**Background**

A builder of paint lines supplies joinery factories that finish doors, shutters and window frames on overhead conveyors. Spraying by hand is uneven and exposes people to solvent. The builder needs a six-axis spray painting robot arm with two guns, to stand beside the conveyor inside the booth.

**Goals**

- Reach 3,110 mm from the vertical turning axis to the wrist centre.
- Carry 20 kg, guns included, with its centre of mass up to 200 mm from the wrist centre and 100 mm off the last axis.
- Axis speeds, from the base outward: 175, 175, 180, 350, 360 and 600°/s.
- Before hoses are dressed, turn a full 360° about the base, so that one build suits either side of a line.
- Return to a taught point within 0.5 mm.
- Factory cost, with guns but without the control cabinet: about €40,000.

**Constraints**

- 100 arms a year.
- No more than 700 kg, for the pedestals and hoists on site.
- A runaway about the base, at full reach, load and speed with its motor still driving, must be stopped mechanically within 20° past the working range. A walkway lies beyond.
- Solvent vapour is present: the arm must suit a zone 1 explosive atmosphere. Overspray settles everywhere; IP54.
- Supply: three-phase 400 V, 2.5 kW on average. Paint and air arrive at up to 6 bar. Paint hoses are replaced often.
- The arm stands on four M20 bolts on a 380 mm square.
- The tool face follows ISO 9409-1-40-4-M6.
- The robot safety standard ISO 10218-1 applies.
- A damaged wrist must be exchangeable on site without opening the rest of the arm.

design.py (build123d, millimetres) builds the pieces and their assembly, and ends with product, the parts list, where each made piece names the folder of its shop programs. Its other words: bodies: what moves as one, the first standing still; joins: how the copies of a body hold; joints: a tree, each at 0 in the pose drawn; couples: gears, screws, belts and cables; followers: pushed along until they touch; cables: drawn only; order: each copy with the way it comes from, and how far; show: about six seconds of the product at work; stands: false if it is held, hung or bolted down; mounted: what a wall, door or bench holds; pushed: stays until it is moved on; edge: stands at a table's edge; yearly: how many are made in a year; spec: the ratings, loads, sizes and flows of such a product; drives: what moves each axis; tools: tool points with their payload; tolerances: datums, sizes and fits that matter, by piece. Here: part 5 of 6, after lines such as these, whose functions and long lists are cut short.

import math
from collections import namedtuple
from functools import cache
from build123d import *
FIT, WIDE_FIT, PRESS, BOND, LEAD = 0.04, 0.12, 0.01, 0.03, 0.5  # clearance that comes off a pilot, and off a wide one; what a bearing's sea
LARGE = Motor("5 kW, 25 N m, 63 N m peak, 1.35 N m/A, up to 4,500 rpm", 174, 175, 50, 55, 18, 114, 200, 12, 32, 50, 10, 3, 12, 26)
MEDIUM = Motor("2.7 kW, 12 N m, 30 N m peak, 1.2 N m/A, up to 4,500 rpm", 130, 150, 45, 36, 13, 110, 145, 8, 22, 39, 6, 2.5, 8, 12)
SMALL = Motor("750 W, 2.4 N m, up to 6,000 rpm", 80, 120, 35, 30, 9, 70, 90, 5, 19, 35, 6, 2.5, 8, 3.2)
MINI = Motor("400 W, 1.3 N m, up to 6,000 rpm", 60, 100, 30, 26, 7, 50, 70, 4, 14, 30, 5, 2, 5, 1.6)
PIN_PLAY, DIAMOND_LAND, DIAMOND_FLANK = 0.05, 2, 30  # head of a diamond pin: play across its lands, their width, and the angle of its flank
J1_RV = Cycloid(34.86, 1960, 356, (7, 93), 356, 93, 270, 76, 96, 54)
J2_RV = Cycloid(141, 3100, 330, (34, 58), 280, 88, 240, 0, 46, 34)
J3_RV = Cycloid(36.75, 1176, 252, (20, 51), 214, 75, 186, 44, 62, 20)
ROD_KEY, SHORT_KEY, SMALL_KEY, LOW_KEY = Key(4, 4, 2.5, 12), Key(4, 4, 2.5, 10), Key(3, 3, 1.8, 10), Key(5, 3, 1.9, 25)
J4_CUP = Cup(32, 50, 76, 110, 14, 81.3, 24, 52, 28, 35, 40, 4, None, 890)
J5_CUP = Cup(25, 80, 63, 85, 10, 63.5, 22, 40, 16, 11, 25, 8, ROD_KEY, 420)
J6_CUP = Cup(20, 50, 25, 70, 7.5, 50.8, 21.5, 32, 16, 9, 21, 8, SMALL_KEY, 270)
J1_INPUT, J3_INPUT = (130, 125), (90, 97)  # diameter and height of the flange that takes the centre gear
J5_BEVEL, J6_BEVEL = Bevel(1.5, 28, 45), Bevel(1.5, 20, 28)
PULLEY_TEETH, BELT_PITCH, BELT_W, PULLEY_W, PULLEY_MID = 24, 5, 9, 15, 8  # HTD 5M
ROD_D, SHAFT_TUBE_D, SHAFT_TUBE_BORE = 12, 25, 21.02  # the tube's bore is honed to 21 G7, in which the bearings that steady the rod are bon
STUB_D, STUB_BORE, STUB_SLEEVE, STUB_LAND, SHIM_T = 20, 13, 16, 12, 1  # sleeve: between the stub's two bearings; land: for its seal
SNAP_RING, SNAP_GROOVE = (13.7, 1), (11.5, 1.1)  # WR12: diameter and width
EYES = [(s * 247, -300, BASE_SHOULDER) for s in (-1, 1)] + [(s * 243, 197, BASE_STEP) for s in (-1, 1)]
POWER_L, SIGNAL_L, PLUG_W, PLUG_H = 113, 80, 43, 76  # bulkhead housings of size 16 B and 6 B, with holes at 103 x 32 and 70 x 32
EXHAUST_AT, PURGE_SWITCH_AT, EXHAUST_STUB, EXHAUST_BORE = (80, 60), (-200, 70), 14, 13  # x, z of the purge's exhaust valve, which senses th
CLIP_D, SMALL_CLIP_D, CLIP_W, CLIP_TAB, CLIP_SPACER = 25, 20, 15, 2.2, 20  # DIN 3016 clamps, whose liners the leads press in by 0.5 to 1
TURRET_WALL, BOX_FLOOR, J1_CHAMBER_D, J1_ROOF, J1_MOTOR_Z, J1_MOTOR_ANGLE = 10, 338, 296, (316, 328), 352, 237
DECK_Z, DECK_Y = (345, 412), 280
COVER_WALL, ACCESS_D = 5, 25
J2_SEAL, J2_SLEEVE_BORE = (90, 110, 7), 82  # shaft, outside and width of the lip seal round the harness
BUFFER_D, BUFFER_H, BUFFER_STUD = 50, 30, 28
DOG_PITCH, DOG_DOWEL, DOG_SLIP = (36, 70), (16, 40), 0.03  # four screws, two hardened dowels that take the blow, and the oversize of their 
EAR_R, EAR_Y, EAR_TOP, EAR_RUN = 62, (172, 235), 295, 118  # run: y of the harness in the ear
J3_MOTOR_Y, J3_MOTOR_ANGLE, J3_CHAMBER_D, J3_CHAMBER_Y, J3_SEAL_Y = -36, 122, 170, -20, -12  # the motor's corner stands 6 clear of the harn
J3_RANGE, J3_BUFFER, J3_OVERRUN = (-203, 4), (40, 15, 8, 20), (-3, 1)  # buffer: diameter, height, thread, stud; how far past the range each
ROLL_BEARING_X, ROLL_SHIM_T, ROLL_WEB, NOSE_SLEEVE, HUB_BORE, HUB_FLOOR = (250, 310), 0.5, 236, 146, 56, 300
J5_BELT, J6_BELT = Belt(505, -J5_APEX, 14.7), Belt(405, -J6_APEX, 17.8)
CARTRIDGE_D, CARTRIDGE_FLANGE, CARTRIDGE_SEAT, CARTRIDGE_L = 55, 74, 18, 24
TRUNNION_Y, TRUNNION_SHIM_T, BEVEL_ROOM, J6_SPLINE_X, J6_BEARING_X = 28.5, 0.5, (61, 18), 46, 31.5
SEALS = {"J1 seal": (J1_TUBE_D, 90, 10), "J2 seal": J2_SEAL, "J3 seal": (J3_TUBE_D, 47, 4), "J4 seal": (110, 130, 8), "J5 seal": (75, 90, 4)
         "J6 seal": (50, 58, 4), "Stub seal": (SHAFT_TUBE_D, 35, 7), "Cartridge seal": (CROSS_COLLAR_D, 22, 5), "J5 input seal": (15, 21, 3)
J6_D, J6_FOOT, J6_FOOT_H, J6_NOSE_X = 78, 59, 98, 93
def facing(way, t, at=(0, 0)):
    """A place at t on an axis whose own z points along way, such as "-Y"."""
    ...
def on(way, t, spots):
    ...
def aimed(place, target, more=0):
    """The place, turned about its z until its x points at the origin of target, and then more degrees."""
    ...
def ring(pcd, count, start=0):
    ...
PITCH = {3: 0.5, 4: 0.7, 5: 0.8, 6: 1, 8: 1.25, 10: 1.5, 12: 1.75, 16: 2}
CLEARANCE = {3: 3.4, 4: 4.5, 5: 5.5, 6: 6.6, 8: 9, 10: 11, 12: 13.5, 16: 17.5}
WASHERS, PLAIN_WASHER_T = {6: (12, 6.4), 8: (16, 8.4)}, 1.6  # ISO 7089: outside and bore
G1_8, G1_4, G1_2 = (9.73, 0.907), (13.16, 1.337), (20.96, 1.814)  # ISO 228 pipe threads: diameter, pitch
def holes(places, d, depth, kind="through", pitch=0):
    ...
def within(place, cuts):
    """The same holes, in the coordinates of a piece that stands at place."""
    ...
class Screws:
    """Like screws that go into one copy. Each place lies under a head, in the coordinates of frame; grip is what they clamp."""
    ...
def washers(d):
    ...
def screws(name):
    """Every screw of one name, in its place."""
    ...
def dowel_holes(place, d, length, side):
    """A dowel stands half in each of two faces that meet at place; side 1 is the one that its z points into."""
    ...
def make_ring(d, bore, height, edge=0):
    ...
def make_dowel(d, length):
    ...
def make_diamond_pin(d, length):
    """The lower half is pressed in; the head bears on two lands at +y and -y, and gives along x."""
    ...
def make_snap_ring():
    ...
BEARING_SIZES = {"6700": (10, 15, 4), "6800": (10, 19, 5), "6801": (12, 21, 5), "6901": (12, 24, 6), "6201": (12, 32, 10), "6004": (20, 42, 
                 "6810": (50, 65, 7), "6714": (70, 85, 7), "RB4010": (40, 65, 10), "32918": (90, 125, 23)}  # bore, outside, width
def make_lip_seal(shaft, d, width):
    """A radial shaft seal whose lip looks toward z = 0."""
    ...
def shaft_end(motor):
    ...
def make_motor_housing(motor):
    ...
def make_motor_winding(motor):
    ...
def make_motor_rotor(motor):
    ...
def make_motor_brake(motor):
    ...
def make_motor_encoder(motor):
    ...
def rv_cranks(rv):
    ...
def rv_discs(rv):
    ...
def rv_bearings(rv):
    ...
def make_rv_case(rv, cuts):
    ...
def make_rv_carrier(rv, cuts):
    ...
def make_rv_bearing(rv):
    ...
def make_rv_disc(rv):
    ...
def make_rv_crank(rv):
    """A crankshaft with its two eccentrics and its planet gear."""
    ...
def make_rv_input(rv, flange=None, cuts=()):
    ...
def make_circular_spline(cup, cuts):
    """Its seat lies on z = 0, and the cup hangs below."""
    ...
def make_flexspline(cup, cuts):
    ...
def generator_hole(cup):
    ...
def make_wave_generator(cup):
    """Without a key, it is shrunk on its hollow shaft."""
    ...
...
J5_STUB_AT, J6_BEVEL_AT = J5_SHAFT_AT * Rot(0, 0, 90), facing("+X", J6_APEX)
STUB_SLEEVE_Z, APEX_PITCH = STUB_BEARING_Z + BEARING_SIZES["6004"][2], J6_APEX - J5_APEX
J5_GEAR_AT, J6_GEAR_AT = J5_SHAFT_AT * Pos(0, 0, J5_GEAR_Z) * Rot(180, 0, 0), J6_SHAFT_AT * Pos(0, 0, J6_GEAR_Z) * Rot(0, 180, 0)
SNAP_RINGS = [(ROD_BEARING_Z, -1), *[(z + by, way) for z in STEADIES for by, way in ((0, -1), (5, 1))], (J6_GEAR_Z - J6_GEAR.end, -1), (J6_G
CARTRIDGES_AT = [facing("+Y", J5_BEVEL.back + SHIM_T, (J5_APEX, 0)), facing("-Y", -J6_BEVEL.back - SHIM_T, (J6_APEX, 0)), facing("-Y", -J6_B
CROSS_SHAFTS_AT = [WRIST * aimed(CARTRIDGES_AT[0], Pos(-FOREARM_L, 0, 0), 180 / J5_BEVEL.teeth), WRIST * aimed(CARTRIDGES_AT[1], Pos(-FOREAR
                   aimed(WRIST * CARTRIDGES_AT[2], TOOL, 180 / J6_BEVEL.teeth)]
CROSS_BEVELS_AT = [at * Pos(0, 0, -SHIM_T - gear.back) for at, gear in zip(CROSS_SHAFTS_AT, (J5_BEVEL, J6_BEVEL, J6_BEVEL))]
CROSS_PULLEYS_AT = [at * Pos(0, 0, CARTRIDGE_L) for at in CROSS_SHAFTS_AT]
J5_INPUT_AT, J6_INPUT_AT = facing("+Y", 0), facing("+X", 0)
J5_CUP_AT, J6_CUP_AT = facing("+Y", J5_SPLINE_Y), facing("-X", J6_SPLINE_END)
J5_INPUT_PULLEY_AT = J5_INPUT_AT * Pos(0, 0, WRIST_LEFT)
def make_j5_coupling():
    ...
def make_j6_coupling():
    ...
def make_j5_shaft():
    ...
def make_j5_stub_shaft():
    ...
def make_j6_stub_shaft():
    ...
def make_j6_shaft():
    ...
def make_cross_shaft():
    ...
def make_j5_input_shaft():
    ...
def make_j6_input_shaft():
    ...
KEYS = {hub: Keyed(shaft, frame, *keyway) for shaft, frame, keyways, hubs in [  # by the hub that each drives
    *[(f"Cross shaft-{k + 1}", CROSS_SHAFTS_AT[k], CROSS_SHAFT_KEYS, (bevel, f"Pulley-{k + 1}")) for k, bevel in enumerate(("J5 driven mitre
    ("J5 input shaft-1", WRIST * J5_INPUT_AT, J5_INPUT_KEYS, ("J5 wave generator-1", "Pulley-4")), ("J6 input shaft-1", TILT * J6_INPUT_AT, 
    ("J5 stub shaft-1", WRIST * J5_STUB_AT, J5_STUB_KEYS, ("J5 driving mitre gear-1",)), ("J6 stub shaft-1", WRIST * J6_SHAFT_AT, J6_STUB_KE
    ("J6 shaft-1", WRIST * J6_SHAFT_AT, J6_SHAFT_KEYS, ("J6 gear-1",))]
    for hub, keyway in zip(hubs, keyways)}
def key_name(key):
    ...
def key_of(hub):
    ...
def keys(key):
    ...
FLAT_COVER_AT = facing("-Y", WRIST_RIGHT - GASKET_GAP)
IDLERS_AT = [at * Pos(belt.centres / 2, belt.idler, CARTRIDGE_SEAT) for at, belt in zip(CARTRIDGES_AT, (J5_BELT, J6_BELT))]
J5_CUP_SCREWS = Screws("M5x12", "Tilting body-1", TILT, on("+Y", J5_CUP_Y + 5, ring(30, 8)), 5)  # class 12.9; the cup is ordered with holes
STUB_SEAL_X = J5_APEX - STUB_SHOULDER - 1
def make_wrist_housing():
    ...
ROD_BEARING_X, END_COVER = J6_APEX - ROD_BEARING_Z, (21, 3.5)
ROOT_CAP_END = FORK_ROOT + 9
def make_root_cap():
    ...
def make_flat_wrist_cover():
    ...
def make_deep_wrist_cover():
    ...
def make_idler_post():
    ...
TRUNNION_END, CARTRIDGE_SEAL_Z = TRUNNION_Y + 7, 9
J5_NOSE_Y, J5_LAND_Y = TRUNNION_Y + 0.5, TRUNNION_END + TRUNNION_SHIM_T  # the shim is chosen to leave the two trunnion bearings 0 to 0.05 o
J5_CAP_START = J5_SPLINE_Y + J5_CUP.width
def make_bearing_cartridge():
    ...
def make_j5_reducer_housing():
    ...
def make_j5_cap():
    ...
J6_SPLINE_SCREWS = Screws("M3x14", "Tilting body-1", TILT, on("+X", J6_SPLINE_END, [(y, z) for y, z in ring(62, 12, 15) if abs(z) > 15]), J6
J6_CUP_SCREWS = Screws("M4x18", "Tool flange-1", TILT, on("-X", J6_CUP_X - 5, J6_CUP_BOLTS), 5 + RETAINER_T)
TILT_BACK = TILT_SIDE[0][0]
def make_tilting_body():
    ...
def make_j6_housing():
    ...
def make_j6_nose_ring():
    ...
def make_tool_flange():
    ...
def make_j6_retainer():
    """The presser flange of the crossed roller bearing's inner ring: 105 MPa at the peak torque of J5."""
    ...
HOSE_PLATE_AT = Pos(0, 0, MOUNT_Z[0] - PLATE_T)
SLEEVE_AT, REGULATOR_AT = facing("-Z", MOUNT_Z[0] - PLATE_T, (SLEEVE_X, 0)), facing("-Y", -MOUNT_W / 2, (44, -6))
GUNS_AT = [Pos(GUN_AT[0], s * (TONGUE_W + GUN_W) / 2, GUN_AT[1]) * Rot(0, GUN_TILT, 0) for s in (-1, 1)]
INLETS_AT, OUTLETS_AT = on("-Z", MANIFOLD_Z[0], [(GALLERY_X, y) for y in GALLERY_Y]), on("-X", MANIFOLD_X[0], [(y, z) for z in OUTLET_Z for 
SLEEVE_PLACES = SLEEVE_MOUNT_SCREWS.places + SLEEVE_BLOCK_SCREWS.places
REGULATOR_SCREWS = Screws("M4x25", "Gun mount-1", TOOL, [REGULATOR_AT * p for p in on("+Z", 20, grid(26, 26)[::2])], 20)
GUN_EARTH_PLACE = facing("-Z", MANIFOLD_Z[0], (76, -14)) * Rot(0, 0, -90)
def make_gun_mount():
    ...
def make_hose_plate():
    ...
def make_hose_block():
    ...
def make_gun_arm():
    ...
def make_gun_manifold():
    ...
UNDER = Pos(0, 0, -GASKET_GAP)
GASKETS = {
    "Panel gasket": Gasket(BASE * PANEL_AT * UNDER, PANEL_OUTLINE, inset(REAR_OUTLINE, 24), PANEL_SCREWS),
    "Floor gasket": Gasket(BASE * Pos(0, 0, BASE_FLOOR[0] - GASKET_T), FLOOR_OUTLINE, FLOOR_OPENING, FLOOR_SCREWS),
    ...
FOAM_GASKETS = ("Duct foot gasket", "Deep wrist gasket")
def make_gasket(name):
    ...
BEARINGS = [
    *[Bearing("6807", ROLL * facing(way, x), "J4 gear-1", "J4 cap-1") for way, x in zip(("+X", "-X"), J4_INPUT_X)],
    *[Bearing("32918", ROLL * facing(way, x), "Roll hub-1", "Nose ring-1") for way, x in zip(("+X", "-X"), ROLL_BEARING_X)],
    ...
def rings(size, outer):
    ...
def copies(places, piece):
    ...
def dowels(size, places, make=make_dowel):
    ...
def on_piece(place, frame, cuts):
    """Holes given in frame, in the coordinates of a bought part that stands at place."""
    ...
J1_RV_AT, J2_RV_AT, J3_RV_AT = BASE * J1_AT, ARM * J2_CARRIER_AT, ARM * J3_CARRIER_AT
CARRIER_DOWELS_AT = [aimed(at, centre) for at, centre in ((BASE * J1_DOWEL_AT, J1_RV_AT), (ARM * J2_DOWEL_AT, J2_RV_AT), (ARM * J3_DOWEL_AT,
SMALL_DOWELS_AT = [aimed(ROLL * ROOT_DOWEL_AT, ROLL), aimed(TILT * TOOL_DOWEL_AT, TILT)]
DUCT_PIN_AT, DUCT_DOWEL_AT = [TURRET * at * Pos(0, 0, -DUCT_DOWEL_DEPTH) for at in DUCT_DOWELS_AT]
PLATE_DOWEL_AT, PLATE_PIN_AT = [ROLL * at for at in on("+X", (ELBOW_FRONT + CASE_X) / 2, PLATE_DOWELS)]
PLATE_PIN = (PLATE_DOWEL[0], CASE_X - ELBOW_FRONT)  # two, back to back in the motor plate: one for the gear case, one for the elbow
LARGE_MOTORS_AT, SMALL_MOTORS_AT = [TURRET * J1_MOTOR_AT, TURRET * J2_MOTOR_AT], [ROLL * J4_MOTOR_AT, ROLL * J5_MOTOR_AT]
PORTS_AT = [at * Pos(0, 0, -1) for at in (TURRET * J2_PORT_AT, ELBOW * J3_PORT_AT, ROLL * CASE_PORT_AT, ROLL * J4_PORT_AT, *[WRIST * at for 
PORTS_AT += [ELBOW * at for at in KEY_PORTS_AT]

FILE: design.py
EARTHS_AT = [BASE * EARTH_PLACE, BASE * BOND_PLACE, TOOL * GUN_EARTH_PLACE, ARM * ARM_EARTH_PLACE]
Clip = namedtuple("Clip", "copies place screw spacer", defaults=[None])
CLIPS = {room: Clip([f"{name}-{k}", f"{name} liner-{k}"], *rest) for room, name, k, *rest in (
    ("deck", "Harness clip", 1, TURRET * DECK_CLIP_AT, DECK_CLIP_SCREW), ("arm", "Harness clip", 2, ARM * ARM_CLIP_AT, ARM_CLIP_SCREW, "Clip spacer-1"),
    ("shoulder", "Harness clip", 3, TURRET * SHOULDER_CLIP_AT, SHOULDER_CLIP_SCREW), ("elbow", "Small harness clip", 1, ELBOW * ELBOW_CLIP_AT, ELBOW_CLIP_SCREW, "Clip spacer-2"))}
*CLIPS_AT, SMALL_CLIP_AT = (clip.place for clip in CLIPS.values())
SEALED = {  # where each seal stands, with its lip toward the room that it shuts, and what it is pressed into
    "J1 seal": [(TURRET * Pos(0, 0, J1_ROOF[0]), "Turret-1")], "J2 seal": [(ARM * facing("+Y", EAR_Y[1] - J2_SEAL[2]), "Lower arm-1")], "J3 seal": [(ELBOW * facing("-Y", J3_SEAL_Y), "Elbow housing-1")],
    "J4 seal": [(ROLL * facing("+X", ROLL_BEARING_X[1]), "Nose ring-1")], "J5 seal": [(TILT * facing("+Y", J5_LAND_Y), "Tilting body-1")], "Trunnion seal": [(TILT * facing("-Y", -J5_LAND_Y), "Tilting body-1")],
    "J6 seal": [(TILT * facing("+X", J6_NOSE_X - 4), "J6 nose ring-1")], "Stub seal": [(WRIST * facing("-X", STUB_SEAL_X), "Wrist housing-1")],
    "Cartridge seal": [(WRIST * at * Pos(0, 0, CARTRIDGE_SEAL_Z), f"Bearing cartridge-{k + 1}") for k, at in enumerate(CARTRIDGES_AT)], "J5 input seal": [(WRIST * facing("+Y", J5_CAP_START + 2.5), "J5 cap-1")]}
SHIMS = {"Gear shim": (ROD_D, 15, SHIM_T), "Gear spacer": (ROD_D, 15, J6_BEARING_X - J6_BEVEL.back), "Stub shim": (STUB_D, 26, SHIM_T), "Roll shim": (CONE_D, 110, ROLL_SHIM_T), "Trunnion shim": (70, 74, TRUNNION_SHIM_T)}


def seals(name):
    return copies([at for at, into in SEALED[name]], make_lip_seal(*SEALS[name]))


def make_shim(name):
    bore, d, thickness = SHIMS[name]
    return make_ring(d, bore + FIT, thickness)


TAPPED = {  # holes of the bought parts that screws and dowels go into
    "J1 reducer carrier": within(J1_AT, J1_CARRIER_SCREWS.tapped() + dowel_holes(J1_DOWEL_AT, *DOWEL, 1)),
    "J2 reducer carrier": within(J2_CARRIER_AT, J2_CARRIER_SCREWS.tapped() + dowel_holes(J2_DOWEL_AT, *DOWEL, 1)),
    "J3 reducer carrier": within(J3_CARRIER_AT, J3_CARRIER_SCREWS.tapped() + dowel_holes(J3_DOWEL_AT, *DOWEL, 1)),
    "J1 reducer input": on_piece(J1_INPUT_AT, J1_GEAR_AT, J1_GEAR_SCREWS.tapped()),
    "J3 reducer input": on_piece(J3_INPUT_AT, J3_GEAR_AT, J3_GEAR_SCREWS.tapped())}

# ================================================================ assembly
if __name__ == "__main__":
    assembly = Compound(children=[
        BASE * make_base(),  # Base-1
        *copies([BASE * Pos(*at) for at in EYES], make_eye_bolt()),  # Eye bolt
        BASE * PANEL_AT * make_connector_panel(),  # Connector panel-1
        *copies(SIDE_PLATES_AT, make_side_plate()),  # Side plate
        *copies([at * UNDER for at in SIDE_PLATES_AT], make_gasket("Side gasket")),  # Side gasket
        GASKETS["Panel gasket"].seat * make_gasket("Panel gasket"),  # Panel gasket-1
        BASE * FLOOR_AT * make_base_floor(),  # Base floor-1
        GASKETS["Floor gasket"].seat * make_gasket("Floor gasket"),  # Floor gasket-1
        BASE * STOP_PLACE * make_j1_stop_pin(),  # J1 stop pin-1
        *copies([BASE * at for at in CRUSH_AT], make_crush_buffer()),  # Crush buffer
        *copies([BASE * at for at in CRUSH_LIDS_AT], make_buffer_lid()),  # Buffer lid
        GASKETS["Shoulder gasket"].seat * make_gasket("Shoulder gasket"),  # Shoulder gasket-1
        GASKETS["Deck gasket"].seat * make_gasket("Deck gasket"),  # Deck gasket-1
        GASKETS["Inspection gasket"].seat * make_gasket("Inspection gasket"),  # Inspection gasket-1
        GASKETS["Duct gasket"].seat * make_gasket("Duct gasket"),  # Duct gasket-1
        GASKETS["Elbow gasket"].seat * make_gasket("Elbow gasket"),  # Elbow gasket-1
        GASKETS["Flat wrist gasket"].seat * make_gasket("Flat wrist gasket"),  # Flat wrist gasket-1
        GASKETS["Deep wrist gasket"].seat * make_gasket("Deep wrist gasket"),  # Deep wrist gasket-1
        POWER_PLUG_AT * make_plug_housing(POWER_L),  # Power socket-1
        POWER_PLUG_AT * make_plug_hood(POWER_L),  # Power plug-1
        SIGNAL_PLUG_AT * make_plug_housing(SIGNAL_L),  # Signal socket-1
        SIGNAL_PLUG_AT * make_plug_hood(SIGNAL_L),  # Signal plug-1
        BATTERY_BOX_AT * make_battery_case(within(BATTERY_BOX_AT, BATTERY_SCREWS.clear() + BATTERY_LID_SCREWS.clear())),  # Battery case-1
        BATTERY_BOX_AT * make_battery_lid(within(BATTERY_BOX_AT, BATTERY_LID_SCREWS.clear(9))),  # Battery lid-1
        *copies([BATTERY_BOX_AT * Pos(*at, CELL_FLOOR) for at in CELLS], make_cell()),  # Cell
        AIR_INLET_AT * make_fitting(G1_4[0], AIR_STUB, 22, 16, 22, 8),  # Air inlet-1
        AIR_BRANCH_AT * make_air_branch(),  # Air branch-1
        BASE * EXHAUST_PLACE * make_fitting(G1_2[0], EXHAUST_STUB, 27, 26, 40, EXHAUST_BORE),  # Exhaust valve-1
        BASE * PURGE_SWITCH_PLACE * make_purge_switch(),  # Purge switch-1
        *copies([BASE * BASE_NIPPLE_AT, TURRET * J1_NIPPLE_AT, ELBOW * J3_NIPPLE_AT, ROLL * J4_NIPPLE_AT, TURRET * J2_NIPPLE_AT], make_fitting(10, 5.5, 11, 6.5, 13, 2)),  # Grease nipple

        *copies([TURRET * J1_DRAIN_AT, ELBOW * ELBOW_PLUG_AT, TURRET * J1_VENT_AT], make_screw_plug()),  # Screw plug
        *copies(PORTS_AT, make_grease_plug()),  # Grease plug
        *copies(EARTHS_AT, make_ring(11, 6.4, EARTH_WASHER_T)),  # Earth washer
        *copies([at * Pos(0, 0, EARTH_WASHER_T) for at in EARTHS_AT], make_earth_terminal()),  # Earth terminal
        BASE * BUSH_AT * make_harness_bush(),  # Harness bush-1
        *copies(CLIPS_AT, make_clip_band(CLIP_D)),  # Harness clip
        *copies(CLIPS_AT, make_clip_liner(CLIP_D)),  # Harness clip liner
        SMALL_CLIP_AT * make_clip_band(SMALL_CLIP_D),  # Small harness clip-1
        SMALL_CLIP_AT * make_clip_liner(SMALL_CLIP_D),  # Small harness clip liner-1
        *copies([clip.screw.frame * clip.screw.places[0] * Pos(0, 0, -clip.screw.grip) for clip in CLIPS.values() if clip.spacer], make_ring(12, 6.4, CLIP_SPACER)),  # Clip spacer
        BASE * BOARD_AT * make_encoder_board(),  # Encoder board-1
        BASE * make_j1_cable_tube(),  # J1 cable tube-1
        *copies([BASE * at for at in LINERS_AT], make_tube_liner()),  # Tube liner
        TURRET * J1_AT * make_rv_case(J1_RV, within(J1_AT, J1_CASE_SCREWS.clear(13))),  # J1 reducer case-1
        J1_RV_AT * make_rv_carrier(J1_RV, TAPPED["J1 reducer carrier"]),  # J1 reducer carrier-1
        *copies([J1_RV_AT * at for at in rv_bearings(J1_RV)], make_rv_bearing(J1_RV)),  # J1 reducer bearing
        *copies([J1_RV_AT * at for at in rv_discs(J1_RV)], make_rv_disc(J1_RV)),  # J1 reducer disc
        *copies([J1_RV_AT * at for at in rv_cranks(J1_RV)], make_rv_crank(J1_RV)),  # J1 reducer crank
        TURRET * J1_INPUT_AT * make_rv_input(J1_RV, J1_INPUT, TAPPED["J1 reducer input"]),  # J1 reducer input-1
        TURRET * J1_GEAR_AT * make_j1_centre_gear(),  # J1 centre gear-1
        TURRET * J1_ROTOR_AT * make_j1_pinion(),  # J1 pinion-1
        TURRET * J1_ROTOR_AT * Pos(0, 0, J1_WASHER) * make_ring(37, 13, LARGE_WASHER_T),  # Large end washer-1
        TURRET * make_turret(),  # Turret-1
        *copies([TURRET * at for at in ACCESS_AT], make_blanking_plug()),  # Blanking plug
        TURRET * make_zero_dog(),  # Zero dog-1
        *dowels(DOG_DOWEL, [TURRET * at * Pos(0, 0, 1) for at in DOG_DOWELS_AT]),  # Dog dowel
        DUCT_DOWEL_AT * make_dowel(*PLATE_DOWEL),  # Duct dowel-1
        aimed(DUCT_PIN_AT, DUCT_DOWEL_AT) * make_diamond_pin(*PLATE_DOWEL),  # Duct diamond pin-1
        *copies([TURRET * FRONT_BUFFER_AT, TURRET * REAR_BUFFER_AT], make_buffer(BUFFER_D, BUFFER_H, 10, BUFFER_STUD)),  # J2 buffer
        *copies(LARGE_MOTORS_AT, make_motor_housing(LARGE)),  # Large motor housing
        *copies(LARGE_MOTORS_AT, make_motor_winding(LARGE)),  # Large motor winding
        *copies([TURRET * J1_ROTOR_AT, TURRET * J2_MOTOR_AT], make_motor_rotor(LARGE)),  # Large motor rotor
        *copies(LARGE_MOTORS_AT, make_motor_brake(LARGE)),  # Large motor brake
        *copies(LARGE_MOTORS_AT, make_motor_encoder(LARGE)),  # Large motor encoder
        TURRET * J2_CASE_AT * make_rv_case(J2_RV, within(J2_CASE_AT, J2_CASE_SCREWS.clear())),  # J2 reducer case-1
        J2_RV_AT * make_rv_carrier(J2_RV, TAPPED["J2 reducer carrier"]),  # J2 reducer carrier-1
        *copies([J2_RV_AT * at for at in rv_bearings(J2_RV)], make_rv_bearing(J2_RV)),  # J2 reducer bearing
        *copies([J2_RV_AT * at for at in rv_discs(J2_RV)], make_rv_disc(J2_RV)),  # J2 reducer disc
        *copies([J2_RV_AT * at for at in rv_cranks(J2_RV)], make_rv_crank(J2_RV)),  # J2 reducer crank
        TURRET * J2_INPUT_AT * make_rv_input(J2_RV, cuts=within(J2_INPUT_AT, within(J2_MOTOR_AT.inverse(), J2_END_SCREW.clear(J2_END_SUNK)))),  # J2 reducer input-1
        TURRET * SHOULDER_COVER_AT * make_shoulder_cover(),  # Shoulder cover-1
        TURRET * DECK_LID_PLACE * make_deck_lid(),  # Deck lid-1
        TURRET * SHELF_LID_PLACE * make_inspection_lid(),  # Inspection lid-1
        TURRET * make_harness_duct(),  # Harness duct-1
        SHOULDER * make_duct_sleeve(),  # Duct sleeve-1
        TURRET * Pos(0, 0, DECK_Z[1]) * make_duct_foot_gasket(),  # Duct foot gasket-1
        TURRET * DUCT_LID_AT * make_duct_lid(),  # Duct lid-1
        ARM * make_lower_arm(),  # Lower arm-1
        *dowels(DOWEL, CARRIER_DOWELS_AT, make_diamond_pin),  # Carrier dowel
        ARM * J3_TUBE_AT * make_j3_cable_tube(),  # J3 cable tube-1
        *copies([ARM * J3_TUBE_AT * at for at in J3_LINERS_AT], make_j3_tube_liner()),  # J3 tube liner
        ARM * J3_LID_AT * make_j3_lid(),  # J3 lid-1
        ARM * BRACKET_AT * make_conduit_bracket(),  # Conduit bracket-1
        ARM * STRAP_AT * make_conduit_strap(),  # Conduit strap-1
        *copies([at * Rot(0, turn, 0) for at in CLAMPS_AT for turn in (180, 0)], make_clamp_half()),  # Conduit clamp half
        *copies(CLAMPS_AT, make_clamp_cover()),  # Conduit clamp cover
        *copies(LOCK_NUTS_AT, make_lock_nut()),  # Lock nut
        ELBOW * make_elbow_housing(),  # Elbow housing-1
        ELBOW * ELBOW_COVER_AT * make_elbow_cover(),  # Elbow cover-1
        *copies([ELBOW * at for at in J3_BUFFERS_AT], make_buffer(*J3_BUFFER)),  # J3 buffer
        ELBOW * BAR_AT * make_conduit_bar(),  # Conduit bar-1
        ELBOW * J3_CASE_AT * make_rv_case(J3_RV, within(J3_CASE_AT, J3_CASE_SCREWS.clear())),  # J3 reducer case-1
        J3_RV_AT * make_rv_carrier(J3_RV, TAPPED["J3 reducer carrier"]),  # J3 reducer carrier-1
        *copies([J3_RV_AT * at for at in rv_bearings(J3_RV)], make_rv_bearing(J3_RV)),  # J3 reducer bearing
        *copies([J3_RV_AT * at for at in rv_discs(J3_RV)], make_rv_disc(J3_RV)),  # J3 reducer disc
        *copies([J3_RV_AT * at for at in rv_cranks(J3_RV)], make_rv_crank(J3_RV)),  # J3 reducer crank
        ELBOW * J3_INPUT_AT * make_rv_input(J3_RV, J3_INPUT, TAPPED["J3 reducer input"]),  # J3 reducer input-1
        ELBOW * J3_GEAR_AT * make_j3_centre_gear(),  # J3 centre gear-1
        ELBOW * J3_ROTOR_AT * make_j3_pinion(),  # J3 pinion-1
        ELBOW * J3_ROTOR_AT * Pos(0, 0, J3_WASHER) * make_ring(28, 9, WASHER_T),  # End washer-1
        ELBOW * J3_MOTOR_AT * make_motor_housing(MEDIUM),  # Medium motor housing-1
        ELBOW * J3_MOTOR_AT * make_motor_winding(MEDIUM),  # Medium motor winding-1
        ELBOW * J3_ROTOR_AT * make_motor_rotor(MEDIUM),  # Medium motor rotor-1
        ELBOW * J3_MOTOR_AT * make_motor_brake(MEDIUM),  # Medium motor brake-1
        ELBOW * J3_MOTOR_AT * make_motor_encoder(MEDIUM),  # Medium motor encoder-1
        *copies(SMALL_MOTORS_AT, make_motor_housing(SMALL)),  # Small motor housing
        *copies(SMALL_MOTORS_AT, make_motor_winding(SMALL)),  # Small motor winding
        *copies([ROLL * J4_ROTOR_AT, ROLL * J5_ROTOR_AT], make_motor_rotor(SMALL)),  # Small motor rotor
        *copies(SMALL_MOTORS_AT, make_motor_brake(SMALL)),  # Small motor brake
        *copies(SMALL_MOTORS_AT, make_motor_encoder(SMALL)),  # Small motor encoder
        ROLL * J6_MOTOR_AT * make_motor_housing(MINI),  # Mini motor housing-1
        ROLL * J6_MOTOR_AT * make_motor_winding(MINI),  # Mini motor winding-1
        ROLL * J6_ROTOR_AT * make_motor_rotor(MINI),  # Mini motor rotor-1
        ROLL * J6_MOTOR_AT * make_motor_brake(MINI),  # Mini motor brake-1
        ROLL * J6_MOTOR_AT * make_motor_encoder(MINI),  # Mini motor encoder-1
        ROLL * make_motor_plate(),  # Motor plate-1
        *dowels(PLATE_DOWEL, [PLATE_DOWEL_AT]),  # Plate dowel
        *copies([aimed(PLATE_PIN_AT, PLATE_DOWEL_AT) * Rot(turn, 0, 0) for turn in (0, 180)], make_diamond_pin(*PLATE_PIN)),  # Plate diamond pin
        ROLL * J5_ROTOR_AT * make_j5_pinion(),  # J5 pinion-1
        ROLL * J6_ROTOR_AT * make_j6_pinion(),  # J6 pinion-1
        WRIST * J5_GEAR_AT * make_j5_gear(),  # J5 gear-1
        WRIST * J6_GEAR_AT * make_j6_gear(),  # J6 gear-1
        ROLL * make_gear_case(),  # Gear case-1
        ROLL * J4_ROTOR_AT * make_j4_pinion(),  # J4 pinion-1
        ROLL * J4_GEAR_AT * make_j4_gear(),  # J4 gear-1
        ROLL * J4_CUP_AT * make_circular_spline(J4_CUP, holes(on("+Z", J4_CUP.width, J4_SPLINE_BOLTS), CLEARANCE[5], J4_CUP.width)),  # J4 circular spline-1
        ROLL * J4_CUP_AT * make_flexspline(J4_CUP, within(J4_CUP_AT, J4_CUP_SCREWS.clear())),  # J4 flexspline-1
        ROLL * J4_CUP_AT * make_wave_generator(J4_CUP),  # J4 wave generator-1
        ROLL * make_j4_cap(),  # J4 cap-1
        ROLL * make_roll_housing(),  # Roll housing-1
        ROLL * make_nose_ring(),  # Nose ring-1
        ROLL * make_roll_spacer(),  # Roll spacer-1
        ROLL * facing("+X", HUB_END) * make_shim("Roll shim"),  # Roll shim-1
        ROLL * make_roll_hub(),  # Roll hub-1
        ROLL * make_forearm_tube(),  # Forearm tube-1
        *dowels(SMALL_DOWEL, SMALL_DOWELS_AT, make_diamond_pin),  # Small dowel
        ROLL * make_bearing_band(),  # Bearing band-1
        WRIST * J5_SHAFT_AT * make_j5_shaft(),  # J5 shaft-1
        WRIST * J6_SHAFT_AT * make_j6_shaft(),  # J6 shaft-1
        WRIST * J5_STUB_AT * make_j5_coupling(),  # J5 coupling-1
        WRIST * J6_SHAFT_AT * make_j6_coupling(),  # J6 coupling-1
        WRIST * J5_STUB_AT * make_j5_stub_shaft(),  # J5 stub shaft-1
        WRIST * J6_SHAFT_AT * make_j6_stub_shaft(),  # J6 stub shaft-1
        WRIST * J5_STUB_AT * Pos(0, 0, STUB_SLEEVE_Z) * make_ring(26, STUB_D + 0.1, STUB_SLEEVE),  # Stub sleeve-1
        *copies([WRIST * J6_SHAFT_AT * Pos(0, 0, min(z, z + way * SNAP_RING[1])) for z, way in SNAP_RINGS], make_snap_ring()),  # Snap ring
        WRIST * make_wrist_housing(),  # Wrist housing-1
        WRIST * make_root_cap(),  # Root cap-1
        *copies([WRIST * facing("-X", ROOT_CAP_END), TILT * facing("+X", TILT_BACK)], make_ring(END_COVER[0], 0, END_COVER[1], LEAD)),  # End cover
        WRIST * J5_STUB_AT * make_bevel(J5_BEVEL, STUB_D, LOW_KEY),  # J5 driving mitre gear-1
        WRIST * J5_STUB_AT * Pos(0, 0, J5_BEVEL.back) * make_shim("Stub shim"),  # Stub shim-1
        CROSS_BEVELS_AT[0] * make_bevel(J5_BEVEL, ROD_D, ROD_KEY),  # J5 driven mitre gear-1
        *copies([WRIST * J6_BEVEL_AT, *CROSS_BEVELS_AT[1:], TILT * J6_INPUT_AT], make_bevel(J6_BEVEL, ROD_D, ROD_KEY)),  # J6 mitre gear
        *copies([WRIST * at for at in CARTRIDGES_AT], make_bearing_cartridge()),  # Bearing cartridge
        *copies(CROSS_SHAFTS_AT, make_cross_shaft()),  # Cross shaft
        *copies([*[at * Pos(0, 0, -SHIM_T) for at in CROSS_SHAFTS_AT], WRIST * J6_BEVEL_AT * Pos(0, 0, J6_BEVEL.back)], make_shim("Gear shim")),  # Gear shim
        TILT * J6_INPUT_AT * Pos(0, 0, J6_BEVEL.back) * make_shim("Gear spacer"),  # Gear spacer-1
        *copies([*CROSS_PULLEYS_AT, WRIST * J5_INPUT_PULLEY_AT], make_pulley()),  # Pulley
        *copies([WRIST * at for at in IDLERS_AT], make_idler_post()),  # Idler post
        WRIST * CARTRIDGES_AT[0] * Pos(0, 0, CARTRIDGE_L + PULLEY_MID) * make_belt(J5_BELT),  # J5 wrist belt-1
        WRIST * CARTRIDGES_AT[1] * Pos(0, 0, CARTRIDGE_L + PULLEY_MID) * make_belt(J6_BELT),  # J6 wrist belt-1
        WRIST * make_j5_reducer_housing(),  # J5 reducer housing-1
        WRIST * facing("+Y", TRUNNION_END) * make_shim("Trunnion shim"),  # Trunnion shim-1
        WRIST * J5_CUP_AT * make_circular_spline(J5_CUP, holes(on("+Z", J5_CUP.width, ring(75, 12)), CLEARANCE[4], J5_CUP.width)),  # J5 circular spline-1
        TILT * J5_CUP_AT * make_flexspline(J5_CUP, within(J5_CUP_AT, J5_CUP_SCREWS.clear())),  # J5 flexspline-1
        WRIST * J5_CUP_AT * make_wave_generator(J5_CUP),  # J5 wave generator-1
        WRIST * J5_INPUT_AT * make_j5_input_shaft(),  # J5 input shaft-1
        WRIST * make_j5_cap(),  # J5 cap-1
        WRIST * FLAT_COVER_AT * make_flat_wrist_cover(),  # Flat wrist cover-1
        WRIST * make_deep_wrist_cover(),  # Deep wrist cover-1
        TILT * make_tilting_body(),  # Tilting body-1
        TILT * J6_INPUT_AT * make_j6_input_shaft(),  # J6 input shaft-1

        TILT * J6_CUP_AT * make_circular_spline(J6_CUP, within(J6_CUP_AT, J6_SPLINE_SCREWS.clear())),  # J6 circular spline-1
        TILT * J6_CUP_AT * make_flexspline(J6_CUP, within(J6_CUP_AT, holes(J6_CUP_SCREWS.places, CLEARANCE[4], 5))),  # J6 flexspline-1
        TILT * J6_CUP_AT * make_wave_generator(J6_CUP),  # J6 wave generator-1
        TILT * make_j6_housing(),  # J6 housing-1
        TILT * make_j6_nose_ring(),  # J6 nose ring-1
        TILT * make_j6_retainer(),  # J6 retainer-1
        TILT * make_tool_flange(),  # Tool flange-1
        TOOL * make_gun_mount(),  # Gun mount-1
        TOOL * HOSE_PLATE_AT * make_hose_plate(),  # Hose plate-1
        TOOL * make_hose_block(),  # Hose block-1
        TOOL * SLEEVE_AT * make_sleeve(within(SLEEVE_AT, holes(SLEEVE_PLACES, CLEARANCE[5], 6))),  # Hose sleeve-1
        TOOL * SLEEVE_AT * CUFF_AT * make_sleeve_band(),  # Sleeve band-1
        TOOL * REGULATOR_AT * make_regulator(within(REGULATOR_AT, REGULATOR_SCREWS.clear())),  # Air regulator-1
        TOOL * make_gun_arm(),  # Gun arm-1
        TOOL * make_gun_manifold(),  # Gun manifold-1
        *copies([TOOL * at for at in INLETS_AT + OUTLETS_AT] + [BASE * at for at in GREASE_TUBE_AT], make_fitting(G1_8[0], 6, 13, 11.8, 16.5, 6)),  # Push-in fitting
        *copies([TOOL * at for at in GUNS_AT], make_gun_body()),  # Gun body
        *copies([TOOL * at for at in GUNS_AT], make_gun_cap()),  # Gun air cap
        *copies([TOOL * at for at in GUNS_AT], make_gun_valve()),  # Gun fan valve
        *seals("J1 seal"),  # J1 seal
        *seals("J2 seal"),  # J2 seal
        *seals("J3 seal"),  # J3 seal
        *seals("J4 seal"),  # J4 seal
        *seals("J5 seal"),  # J5 seal
        *seals("J6 seal"),  # J6 seal
        *seals("Trunnion seal"),  # Trunnion seal
        *seals("Stub seal"),  # Stub seal
        *seals("Cartridge seal"),  # Cartridge seal
        *seals("J5 input seal"),  # J5 input seal
        *keys(ROD_KEY),  # Key 4x4x12
        *keys(SHORT_KEY),  # Key 4x4x10
        *keys(SMALL_KEY),  # Key 3x3x10
        *keys(LOW_KEY),  # Key 5x3x25
        *rings("6700", False),  # Bearing 6700 inner ring
        *rings("6700", True),  # Bearing 6700 outer ring
        *rings("6800", False),  # Bearing 6800 inner ring
        *rings("6800", True),  # Bearing 6800 outer ring
        *rings("6801", False),  # Bearing 6801 inner ring
        *rings("6801", True),  # Bearing 6801 outer ring
        *rings("6901", False),  # Bearing 6901 inner ring
        *rings("6901", True),  # Bearing 6901 outer ring
        *rings("6201", False),  # Bearing 6201 inner ring
        *rings("6201", True),  # Bearing 6201 outer ring
        *rings("6004", False),  # Bearing 6004 inner ring
        *rings("6004", True),  # Bearing 6004 outer ring
        *rings("6805", False),  # Bearing 6805 inner ring
        *rings("6805", True),  # Bearing 6805 outer ring
        *rings("6807", False),  # Bearing 6807 inner ring
        *rings("6807", True),  # Bearing 6807 outer ring
        *rings("6810", False),  # Bearing 6810 inner ring
        *rings("6810", True),  # Bearing 6810 outer ring
        *rings("6714", False),  # Bearing 6714 inner ring
        *rings("6714", True),  # Bearing 6714 outer ring
        *rings("RB4010", False),  # Bearing RB4010 inner ring
        *rings("RB4010", True),  # Bearing RB4010 outer ring
        *rings("32918", False),  # Bearing 32918 inner ring
        *rings("32918", True),  # Bearing 32918 outer ring
        *washers(6),  # Washer M6
        *washers(8),  # Washer M8
        *screws("Button screw M4x6"),  # Button screw M4x6
        *screws("Button screw M4x10"),  # Button screw M4x10
        *screws("Button screw M4x25"),  # Button screw M4x25
        *screws("Button screw M5x12"),  # Button screw M5x12
        *screws("Button screw M5x14"),  # Button screw M5x14
        *screws("Button screw M5x16"),  # Button screw M5x16
        *screws("Button screw M6x12"),  # Button screw M6x12
        *screws("Button screw M6x30"),  # Button screw M6x30
        *screws("Cap screw M3x8"),  # Cap screw M3x8
        *screws("Cap screw M3x12"),  # Cap screw M3x12
        *screws("Cap screw M3x14"),  # Cap screw M3x14
        *screws("Cap screw M4x10"),  # Cap screw M4x10
        *screws("Cap screw M4x14"),  # Cap screw M4x14
        *screws("Cap screw M4x16"),  # Cap screw M4x16
        *screws("Cap screw M4x18"),  # Cap screw M4x18
        *screws("Cap screw M4x20"),  # Cap screw M4x20
        *screws("Cap screw M4x25"),  # Cap screw M4x25
        *screws("Cap screw M5x10"),  # Cap screw M5x10
        *screws("Cap screw M5x12"),  # Cap screw M5x12
        *screws("Cap screw M5x16"),  # Cap screw M5x16
        *screws("Cap screw M5x20"),  # Cap screw M5x20
        *screws("Cap screw M5x25"),  # Cap screw M5x25
        *screws("Cap screw M5x35"),  # Cap screw M5x35
        *screws("Cap screw M5x50"),  # Cap screw M5x50
        *screws("Cap screw M6x10"),  # Cap screw M6x10
        *screws("Cap screw M6x12"),  # Cap screw M6x12
        *screws("Cap screw M6x14"),  # Cap screw M6x14
        *screws("Cap screw M6x16"),  # Cap screw M6x16
        *screws("Cap screw M6x20"),  # Cap screw M6x20
        *screws("Cap screw M6x40"),  # Cap screw M6x40
        *screws("Cap screw M6x70"),  # Cap screw M6x70
        *screws("Cap screw M8x20"),  # Cap screw M8x20
        *screws("Cap screw M8x25"),  # Cap screw M8x25
        *screws("Cap screw M8x30"),  # Cap screw M8x30
        *screws("Cap screw M8x35"),  # Cap screw M8x35
        *screws("Cap screw M8x50"),  # Cap screw M8x50
        *screws("Cap screw M10x50"),  # Cap screw M10x50
        *screws("Cap screw M12x25"),  # Cap screw M12x25
        *screws("Cap screw M12x30"),  # Cap screw M12x30
        *screws("Cap screw M12x35"),  # Cap screw M12x35
        *screws("Cap screw M12x45"),  # Cap screw M12x45
        *screws("Cap screw M12x50"),  # Cap screw M12x50
        *screws("Cap screw M12x100"),  # Cap screw M12x100
        *screws("Cap screw M16x50"),  # Cap screw M16x50
        *screws("Countersunk screw M3x16"),  # Countersunk screw M3x16
        *screws("Countersunk screw M4x12"),  # Countersunk screw M4x12
        *screws("Countersunk screw M5x40"),  # Countersunk screw M5x40
        *screws("Set screw M4x4"),  # Set screw M4x4
        *screws("Set screw M4x8"),  # Set screw M4x8
    ])


# ================================================================ product
def made(material, finish):
    return {"material": material, "finish": finish}


def bought(name, material, finish, grams=None, cuts=(), male=None, at=Location(), **more):
    """cuts: its holes, of which the tapped ones are listed; male: diameter, pitch and length of a stud below the place at."""
    threads = [{"male": False, "d": hole.d, "pitch": hole.pitch, "from": list(hole.place.position), "to": list((hole.place * Pos(0, 0, -hole.depth)).position)} for hole in cuts if "tap" in hole.kind]
    threads += [{"male": True, "d": male[0], "pitch": male[1], "from": list(at.position), "to": list((at * Pos(0, 0, -male[2])).position)}] if male else []
    return {"bought": name, "material": material, "finish": finish, **({"grams": round(grams)} if grams else {}), **({"threads": threads} if threads else {}), **more}


def motor_pieces(size, motor):
    name = f"AC servo motor 400 V {motor.rating}, {motor.side} mm flange, with 24 V spring brake and absolute encoder"
    parts = (("housing", "aluminium", "black paint", 0.23), ("winding", "copper", "copper", 0.33), ("rotor", "steel", "bright steel", 0.19), ("brake", "steel", "black paint", 0.22), ("encoder", "PBT", "red plastic", 0.03))
    return {f"{size} motor {part}": bought(name, material, finish, 1000 * motor.kg * share, shaft_end(motor) if part == "rotor" else ()) for part, material, finish, share in parts}


def reducer_pieces(joint, rv):
    name = f"cycloidal reducer, {'hollow, ' if rv.bore else ''}{rv.flange_d} mm, {rv.ratio} to 1, {rv.rating} N m"
    parts = (("case", "blackened steel", 0.45), ("carrier", "blackened steel", 0.34), ("bearing", "bright steel", 0.016), ("disc", "bright steel", 0.058), ("crank", "bright steel", 0.011), ("input", "bright steel", 0.029))
    return {f"{joint} reducer {part}": bought(name, "alloy steel", finish, 1000 * rv.kg * share, TAPPED.get(f"{joint} reducer {part}", ())) for part, finish, share in parts}


def cup_pieces(joint, cup):
    name = f"strain wave gear set, cup type, size {cup.size}, {cup.ratio} to 1, {cup.rating} N m"
    return {f"{joint} {part}": bought(name, "alloy steel", "bright steel", cup.grams * share, cuts)
            for part, share, cuts in (("circular spline", 0.5, ()), ("flexspline", 0.2, ()), ("wave generator", 0.3, generator_hole(cup)))}


def bearing_name(size):
    sizes = " x ".join(map(str, BEARING_SIZES[size]))
    kind = {"RB4010": "crossed roller bearing {}", "32918": "taper roller bearing {}", "6807": "open thin-section ball bearing {}"}.get(size, "sealed deep-groove ball bearing {}-2RS")
    return f"{kind.format(size)}, {sizes}"


def bevel_piece(gear, bore, key):
    return bought(f"zerol mitre gear, module {gear.module}, {gear.teeth} teeth, hardened and ground, bore {bore} with keyway", "alloy steel", "blackened steel", cuts=bevel_hole(gear, bore, key))


def belt_piece(belt):
    return bought(f"toothed belt HTD {belt.length}-5M-{BELT_W}", "rubber", "black rubber", flexible=True)


def seal_piece(shaft, d, width):
    return bought(f"radial lip seal {shaft} x {d} x {width}, FKM", "rubber FKM", "black rubber")


WHITE, GREY, BLACK = "#e9e9e4 paint", "#48484a paint", "black paint"
IRON, CAST_ALLOY, ALLOY, ALLOY_SHEET = "ductile iron", "aluminium A356", "aluminium 6061-T6", "aluminium 5052-H32"
MILD, STRUCTURAL, STEEL, TOUGH_STEEL, GEAR_STEEL, STAINLESS = "mild steel S235", "structural steel S355", "steel C45", "alloy steel 42CrMo4", "case-hardening steel 16MnCr5", "stainless steel 304"
MADE = {
    "Base": made("cast iron", GREY), "Connector panel": made(MILD, GREY), "Side plate": made(MILD, GREY), "J1 cable tube": made(STEEL, "bright steel"), "Encoder board": made("FR4", "green"),
    "Turret": made(IRON, WHITE), "Zero dog": made(TOUGH_STEEL, WHITE), "Shoulder cover": made(CAST_ALLOY, WHITE), "Harness duct": made(CAST_ALLOY, WHITE),
    **{name: made(ALLOY_SHEET, WHITE) for name in ("Deck lid", "Inspection lid", "Duct lid", "J3 lid", "Conduit bar", "Flat wrist cover")},
    **{name: made(GEAR_STEEL, "grey steel") for name in ("J1 pinion", "J1 centre gear", "J3 pinion", "J3 centre gear", "J4 pinion", "J4 gear")},
    "Lower arm": made(IRON, WHITE), "J3 cable tube": made(STEEL, "bright steel"), "Conduit bracket": made(STRUCTURAL, BLACK), "Conduit strap": made(STRUCTURAL, BLACK),
    **{name: made(CAST_ALLOY, WHITE) for name in ("Elbow housing", "Elbow cover", "Roll housing", "Forearm tube", "Wrist housing", "Deep wrist cover")},
    **{name: made(ALLOY, WHITE) for name in ("Motor plate", "Gear case", "Tilting body")}, "Nose ring": made(STEEL, WHITE),
    "Roll spacer": made(STEEL, "grey steel"), "Roll hub": made(STEEL, "grey steel"), "Bearing band": made(ALLOY, "aluminium"),
    **{name: made(STEEL, "bright steel") for name in ("J5 shaft", "J6 shaft", "Cross shaft", "J5 input shaft", "J6 input shaft", "Bearing cartridge", "Tool flange")},
    "J5 reducer housing": made(STEEL, WHITE), "J5 cap": made(ALLOY, "aluminium"), "J6 housing": made(ALLOY, "#1d1d20 anodised aluminium"), "J6 nose ring": made(ALLOY, "#1d1d20 anodised aluminium"),
    "J6 retainer": made(TOUGH_STEEL, "bright steel"), "Gun mount": made(ALLOY, "#38383b anodised aluminium"), "Hose plate": made(STAINLESS, "stainless steel"),
    "Hose block": made("acetal (POM)", "black plastic"), "Gun arm": made(STAINLESS, "stainless steel"), "Gun manifold": made("stainless steel 316", "stainless steel"),
    **{name: made(GEAR_STEEL, "grey steel") for name in ("J5 pinion", "J5 gear", "J6 pinion", "J6 gear")}, "Idler post": made(STEEL, "bright steel"),
    **{name: made("foam", "#77787a foam") if name in FOAM_GASKETS else made("rubber NBR", "#77787a rubber") for name in (*GASKETS, "Harness bush", "Duct foot gasket")},
    "Base floor": made(MILD, GREY), "J1 stop pin": made(TOUGH_STEEL, GREY), "Tube liner": made("acetal (POM)", "black plastic"), "Duct sleeve": made(STAINLESS, "stainless steel"),
    "J4 cap": made(ALLOY, "aluminium"), "Root cap": made(ALLOY, WHITE), "J3 tube liner": made("acetal (POM)", "black plastic"), "Crush buffer": made(MILD, GREY),
    **{name: made(TOUGH_STEEL, "bright steel") for name in ("J5 stub shaft", "J6 stub shaft", "J5 coupling", "J6 coupling")}, "Buffer lid": made(ALLOY_SHEET, GREY)}

POWER_CONNECTOR, SIGNAL_CONNECTOR = "heavy-duty connector 16 B, 46 poles, 500 V, 40 A and 16 A inserts", "heavy-duty connector 6 B, 42 poles, 50 V 10 A, screened"
BATTERY_BOX, SLEEVE = "battery box for 4 D cells, 6 V, panel mounting", "ribbed bend-relief sleeve for 40 mm conduit, with flange and band"
CLIP, SMALL_CLIP = (f"rubber-lined cable clamp DIN 3016, {d} x {CLIP_W}, for M6" for d in (CLIP_D, SMALL_CLIP_D))
GUN = "automatic air spray gun, 1.4 mm nozzle, 6 bar, air-operated needle valve"
BOUGHT = {
    **motor_pieces("Large", LARGE), **motor_pieces("Medium", MEDIUM), **motor_pieces("Small", SMALL), **motor_pieces("Mini", MINI),
    **reducer_pieces("J1", J1_RV), **reducer_pieces("J2", J2_RV), **reducer_pieces("J3", J3_RV), **cup_pieces("J4", J4_CUP), **cup_pieces("J5", J5_CUP), **cup_pieces("J6", J6_CUP),
    **{f"Bearing {size} {side} ring": bought(bearing_name(size), "bearing steel", "bright steel") for size in BEARING_SIZES for side in ("inner", "outer")},
    **{bolts.name: {"bought": f"{bolts.kind} {bolts.size}", "finish": "zinc steel"} for bolts in Screws.sets},
    **{name: {"bought": "ISO2338 {}x{}".format(*PLATE_DOWEL)} for name in ("Plate dowel", "Duct dowel")},
    **{name: bought(f"hardened diamond locating pin, {length} long, shank {d} p6, head {d - PIN_PLAY:g} with {DIAMOND_LAND} mm lands", "hardened steel, 60 HRC", "ground steel")
       for name, (d, length) in (("Carrier dowel", DOWEL), ("Small dowel", SMALL_DOWEL), ("Duct diamond pin", PLATE_DOWEL), ("Plate diamond pin", PLATE_PIN))},
    "Dog dowel": bought("hardened dowel pin {} m6 x {}, steel, ISO 8734".format(*DOG_DOWEL), "hardened steel, 60 HRC", "ground steel"),
    **{f"Washer M{d}": {"bought": f"ISO7089 M{d}", "finish": "zinc steel"} for d in WASHERS},
    "Large end washer": bought("shaft end washer 37 x 13 x 5", "steel", "blackened steel"), "End washer": bought("shaft end washer 28 x 9 x 3", "steel", "blackened steel"),
    **{name: seal_piece(*sizes) for name, sizes in SEALS.items()}, **{name: bought("graded shim ring {} x {} x {:g}".format(*sizes), "steel", "bright steel") for name, sizes in SHIMS.items()},
    **{key_name(key): bought(f"parallel key DIN6885 A {key.width} x {key.height} x {key.length}", STEEL, "bright steel") for key in (ROD_KEY, SHORT_KEY, SMALL_KEY, LOW_KEY)},
    "Stub sleeve": bought(f"ground distance sleeve {STUB_D} x 26 x {STUB_SLEEVE}", "steel", "bright steel"),
    "Snap ring": bought(f"snap ring WR{ROD_D} for shafts", "spring steel", "blackened steel", flexible=True),
    "End cover": bought("bore end cover 21 x 3.5, NBR", "rubber NBR", "black rubber"),
    "Pulley": bought(f"toothed pulley HTD 5M, {PULLEY_TEETH} teeth, {BELT_W} mm belt, bore {ROD_D} with keyway, without hub", "aluminium", "aluminium", cuts=PULLEY_HOLE),
    "J5 wrist belt": belt_piece(J5_BELT), "J6 wrist belt": belt_piece(J6_BELT),
    "J5 driving mitre gear": bevel_piece(J5_BEVEL, STUB_D, LOW_KEY), "J5 driven mitre gear": bevel_piece(J5_BEVEL, ROD_D, ROD_KEY), "J6 mitre gear": bevel_piece(J6_BEVEL, ROD_D, ROD_KEY),
    "Eye bolt": bought("lifting eye DIN 580 M12, 340 kg", "steel", "zinc steel", male=(12, 1.75, 20.5)),
    "Grease nipple": bought("grease nipple DIN 71412 M10x1, brass", "brass", "brass", male=(10, 1, 5.5)),
    "Screw plug": bought("screw plug DIN 908 M16x1.5", "steel", "zinc steel", male=(16, 1.5, 12)),
    "Grease plug": bought("taper screw plug DIN906 M8x1, steel, hexagon socket 4", "steel", "zinc steel", male=(8, 1, 8)), "Lock nut": {"bought": "ISO4035 M6", "finish": "zinc steel"},
    "Earth washer": bought("serrated lock washer DIN 6798 A 6.4", "steel", "zinc steel"), "Earth terminal": bought("insulated ring cable lug DIN 46237, 6 mm2, for M6", "copper, tinned", "tin", 2),
    "Harness clip": bought(CLIP, "steel", "zinc steel"), "Harness clip liner": bought(CLIP, "rubber EPDM", "black rubber"), "Clip spacer": bought(f"spacer sleeve 12 x 6.4 x {CLIP_SPACER}", "steel", "zinc steel"),
    "Small harness clip": bought(SMALL_CLIP, "steel", "zinc steel"), "Small harness clip liner": bought(SMALL_CLIP, "rubber EPDM", "black rubber"),
    "Air inlet": bought("bulkhead air fitting G1/4, 8 mm tube, 10 bar", "brass", "brass", male=(*G1_4, AIR_STUB)),
    "Air branch": bought("push-in distributor, G1/4 female, three 6 mm tubes, each with an orifice for 30 L/min at 2 bar, 10 bar", "brass", "brass", 40, BRANCH_TAP),
    "Exhaust valve": bought("purge outlet valve G1/2 with spark arrester and flow switch 24 V, opens at 10 mbar, closes its contact above 75 L/min", "stainless steel", "blackened steel", 150, male=(*G1_2, EXHAUST_STUB)),
    "Purge switch": bought("differential pressure switch G1/8, 24 V, closes above 5 mbar", "PA6", "black plastic", 70, male=(*G1_8, 7)),
    "Push-in fitting": bought("push-in fitting G1/8, 6 mm tube, stainless, 10 bar", "stainless steel", "stainless steel", male=(*G1_8, 6)),
    "J2 buffer": bought("rubber stop 50 x 30 with M10 stud", "rubber", "black rubber", 120, male=(10, 1.5, BUFFER_STUD)),
    "J3 buffer": bought("rubber stop {} x {} with M{} stud".format(*J3_BUFFER), "rubber", "black rubber", 55, male=(J3_BUFFER[2], PITCH[J3_BUFFER[2]], J3_BUFFER[3])),
    "Power socket": bought(POWER_CONNECTOR, "aluminium", "#9a9c9e paint", 260), "Power plug": bought(POWER_CONNECTOR, "aluminium", "#9a9c9e paint", 380),
    "Signal socket": bought(SIGNAL_CONNECTOR, "aluminium", "#9a9c9e paint", 160), "Signal plug": bought(SIGNAL_CONNECTOR, "aluminium", "#9a9c9e paint", 240),
    "Battery case": bought(BATTERY_BOX, "ABS", "black plastic", 180), "Battery lid": bought(BATTERY_BOX, "ABS", "black plastic", 70), "Cell": bought("alkaline cell LR20, 1.5 V", "steel", "zinc steel", 140),
    "Conduit clamp half": bought("half block of a DIN 3015 clamp for 40 mm conduit", "PP", "black plastic"), "Conduit clamp cover": bought("cover plate of a DIN 3015 clamp, group 5", "steel", "blackened steel"),
    "Hose sleeve": bought(SLEEVE, "PA6", "black plastic"), "Sleeve band": bought(SLEEVE, "stainless steel", "stainless steel"),
    "Air regulator": bought("miniature air regulator, 6 mm tube, 0.5 to 6 bar", "aluminium", "#8d93a3 anodised aluminium", 90),
    "Blanking plug": bought(f"blanking plug for a {ACCESS_D} mm hole", "TPE", "#e9e9e4 plastic"), "Gun body": bought(GUN, "stainless steel", "stainless steel", 640, GUN_TAPS),
    **{name: bought(GUN, material, finish, 45, male=(tap.d, tap.pitch, 8), at=tap.place)
       for name, material, finish, tap in (("Gun air cap", "aluminium", "#55565a anodised aluminium", GUN_TAPS[0]), ("Gun fan valve", "POM", "black plastic", GUN_TAPS[1]))}}


def numbered(name, count, first=1):
    return [f"{name}-{k}" for k in range(first, first + count)]


def ones(*names):
    return [f"{name}-1" for name in names]


MOTOR_OF = {"J1": ("Large", 1), "J2": ("Large", 2), "J3": ("Medium", 1), "J4": ("Small", 1), "J5": ("Small", 2), "J6": ("Mini", 1)}


def motor_part(joint, part):
    return "{} motor {part}-{}".format(*MOTOR_OF[joint], part=part)


def stator(joint):
    return [motor_part(joint, part) for part in ("housing", "winding", "brake", "encoder")]


def carrier(joint):
    return [copy for part, count in (("carrier", 1), ("bearing", 2), ("disc", 2), ("crank", 3)) for copy in numbered(f"{joint} reducer {part}", count)]


def ring_names(bearing):
    number = [other for other in BEARINGS if other.size == bearing.size].index(bearing) + 1
    return [f"Bearing {bearing.size} {side} ring-{number}" for side in ("inner", "outer")]


BODIES = {
    "base": [*ones("Base", "Connector panel", "Power socket", "Power plug", "Signal socket", "Signal plug", "Battery case", "Battery lid", "Air inlet", "Grease nipple", "J1 cable tube", "Carrier dowel", "Encoder board"),
             *ones("Panel gasket", "Harness bush", "Base floor", "Floor gasket", "Air branch", "Exhaust valve", "Purge switch"), *numbered("Push-in fitting", 2, 10), *numbered("Earth washer", 2), *numbered("Earth terminal", 2), *numbered("Tube liner", 2), *numbered("Crush buffer", 2), *numbered("Buffer lid", 2),
             *numbered("Eye bolt", 4), *numbered("Side plate", 2), *numbered("Side gasket", 2), *numbered("Cell", 4), *carrier("J1")],
    "turret": [*ones("Turret", "J1 reducer case", "J2 reducer case", "Zero dog", "Screw plug", "Shoulder cover", "Deck lid", "Inspection lid", "Harness duct", "Duct lid"),
               *ones("Shoulder gasket", "Deck gasket", "Inspection gasket", "Duct gasket", "Duct sleeve", "Duct foot gasket"), *CLIPS["deck"].copies, *CLIPS["shoulder"].copies, *numbered("Dog dowel", 2), *ones("Duct dowel", "Duct diamond pin"),
               "Grease plug-1", "Grease nipple-2", "Grease nipple-5", "Screw plug-3", *numbered("J2 buffer", 2), *numbered("Blanking plug", 2), *stator("J1"), *stator("J2")],
    "arm": [*ones("Lower arm", "J3 cable tube", "J3 lid", "Conduit bracket", "Conduit strap"), *numbered("Carrier dowel", 2, 2), *numbered("Conduit clamp half", 4), *numbered("Conduit clamp cover", 2), *numbered("Lock nut", 4),
            *CLIPS["arm"].copies, "Clip spacer-1", "Earth washer-4", "Earth terminal-4", *numbered("J3 tube liner", 2), *carrier("J2"), *carrier("J3")],
    "elbow": [*ones("Elbow housing", "Elbow cover", "Conduit bar", "J3 reducer case", "Motor plate", "Gear case", "J4 circular spline", "J4 cap", "Roll housing", "Nose ring", "Elbow gasket"),
              *CLIPS["elbow"].copies, "Clip spacer-2", "Conduit clamp cover-3", *numbered("Grease plug", 3, 2), *numbered("Grease plug", 2, 9), *numbered("J3 buffer", 2),
              "Screw plug-2", *numbered("Grease nipple", 2, 3), "Plate dowel-1", *numbered("Plate diamond pin", 2), *numbered("Conduit clamp half", 2, 5), *stator("J3"), *stator("J4"), *stator("J5"), *stator("J6")],
    "forearm": [*ones("J4 flexspline", "Roll spacer", "Roll shim", "Root cap", "Trunnion shim", "Roll hub", "Forearm tube", "Small dowel", "Bearing band", "Wrist housing", "End cover", "J5 wrist belt", "J6 wrist belt", "J5 reducer housing",
                      "J5 circular spline", "J5 cap", "Flat wrist cover", "Deep wrist cover", "Flat wrist gasket", "Deep wrist gasket"), *numbered("Bearing cartridge", 3), *numbered("Idler post", 2), *numbered("Grease plug", 2, 5)],
    "tilt": [*ones("Tilting body", "J5 flexspline", "J6 circular spline", "J6 housing", "J6 nose ring"), "End cover-2", *numbered("Grease plug", 2, 7)],
    "tool": [*ones("Tool flange", "J6 retainer", "J6 flexspline", "Gun mount", "Hose plate", "Hose block", "Hose sleeve", "Sleeve band", "Air regulator", "Gun arm", "Gun manifold"),
             "Small dowel-2", "Earth washer-3", "Earth terminal-3", *numbered("Push-in fitting", 9), *numbered("Gun body", 2), *numbered("Gun air cap", 2), *numbered("Gun fan valve", 2)],
    "J1 input": ones("J1 reducer input", "J1 centre gear"), "J1 rotor": [motor_part("J1", "rotor"), *ones("J1 pinion", "Large end washer")],
    "J2 rotor": [motor_part("J2", "rotor"), "J2 reducer input-1"],
    "J3 input": ones("J3 reducer input", "J3 centre gear"), "J3 rotor": [motor_part("J3", "rotor"), *ones("J3 pinion", "End washer")],
    "J4 input": ones("J4 wave generator", "J4 gear"), "J4 rotor": [motor_part("J4", "rotor"), "J4 pinion-1"],
    "J5 input": [*ones("J5 input shaft", "J5 wave generator"), "Pulley-4"], "J5 cross shaft": ones("Cross shaft", "J5 driven mitre gear", "Gear shim", "Pulley"),
    "J5 shaft": ones("J5 shaft", "J5 coupling", "J5 stub shaft", "J5 gear", "J5 driving mitre gear", "Stub shim", "Stub sleeve"), "J5 rotor": [motor_part("J5", "rotor"), "J5 pinion-1"],
    "J6 input": [*ones("J6 input shaft", "J6 wave generator", "Gear spacer"), "J6 mitre gear-4"], "J6 trunnion shaft": ["Cross shaft-3", "J6 mitre gear-3", "Gear shim-3", "Pulley-3"],
    "J6 cross shaft": ["Cross shaft-2", "J6 mitre gear-2", "Gear shim-2", "Pulley-2"], "J6 shaft": [*ones("J6 shaft", "J6 coupling", "J6 stub shaft", "J6 mitre gear", "J6 gear"), "Gear shim-4", *numbered("Snap ring", len(SNAP_RINGS))],
    "J6 rotor": [motor_part("J6", "rotor"), "J6 pinion-1"],
    "J5 idler": ["Bearing 6201 outer ring-1"], "J6 idler": ["Bearing 6201 outer ring-2"], "J1 stop": ones("J1 stop pin")}
PRESSED = [(key_of(hub), keyed.shaft) for hub, keyed in KEYS.items()] + [(f"{name}-{k + 1}", into) for name, seats in SEALED.items() for k, (at, into) in enumerate(seats)]
HELD_BY = [(copy, bolts.into) for bolts in Screws.sets for copy in (*bolts.copies, *bolts.washers)] + [pair for bearing in BEARINGS for pair in zip(ring_names(bearing), (bearing.inner, bearing.outer))] + PRESSED
BODIES = {body: members + [copy for copy, holder in HELD_BY if holder in members] for body, members in BODIES.items()}

# Rings are pressed on short shafts and into steel, and bonded on the long shafts and the J5 trunnions, in the tube and in aluminium; the J6 nose ring clamps the crossed rollers.
JOINS = [[ring_names(bearing)[0], bearing.inner, "glue" if bearing.bonded else "press"] for bearing in BEARINGS]
JOINS += [[ring_names(bearing)[1], bearing.outer, "press" if bearing.outer.startswith(("J5 stub shaft", "Bearing cartridge", "Nose ring")) else "glue"]
          for bearing in BEARINGS if bearing.outer and not bearing.floats and not bearing.size.startswith("RB")]
JOINS += [[*pair, "glue"] for pair in (("Duct sleeve-1", "Harness duct-1"), ("Duct foot gasket-1", "Harness duct-1"), ("Buffer lid-1", "Base-1"), ("Buffer lid-2", "Base-1"))]  # the buffers' lids are bedded in polyurethane sealant
JOINS += [["J5 reducer housing-1", "Wrist housing-1", "glue"]]  # the same sealant, struck off flush, fills the seam round this flange, which the deep cover's gasket crosses
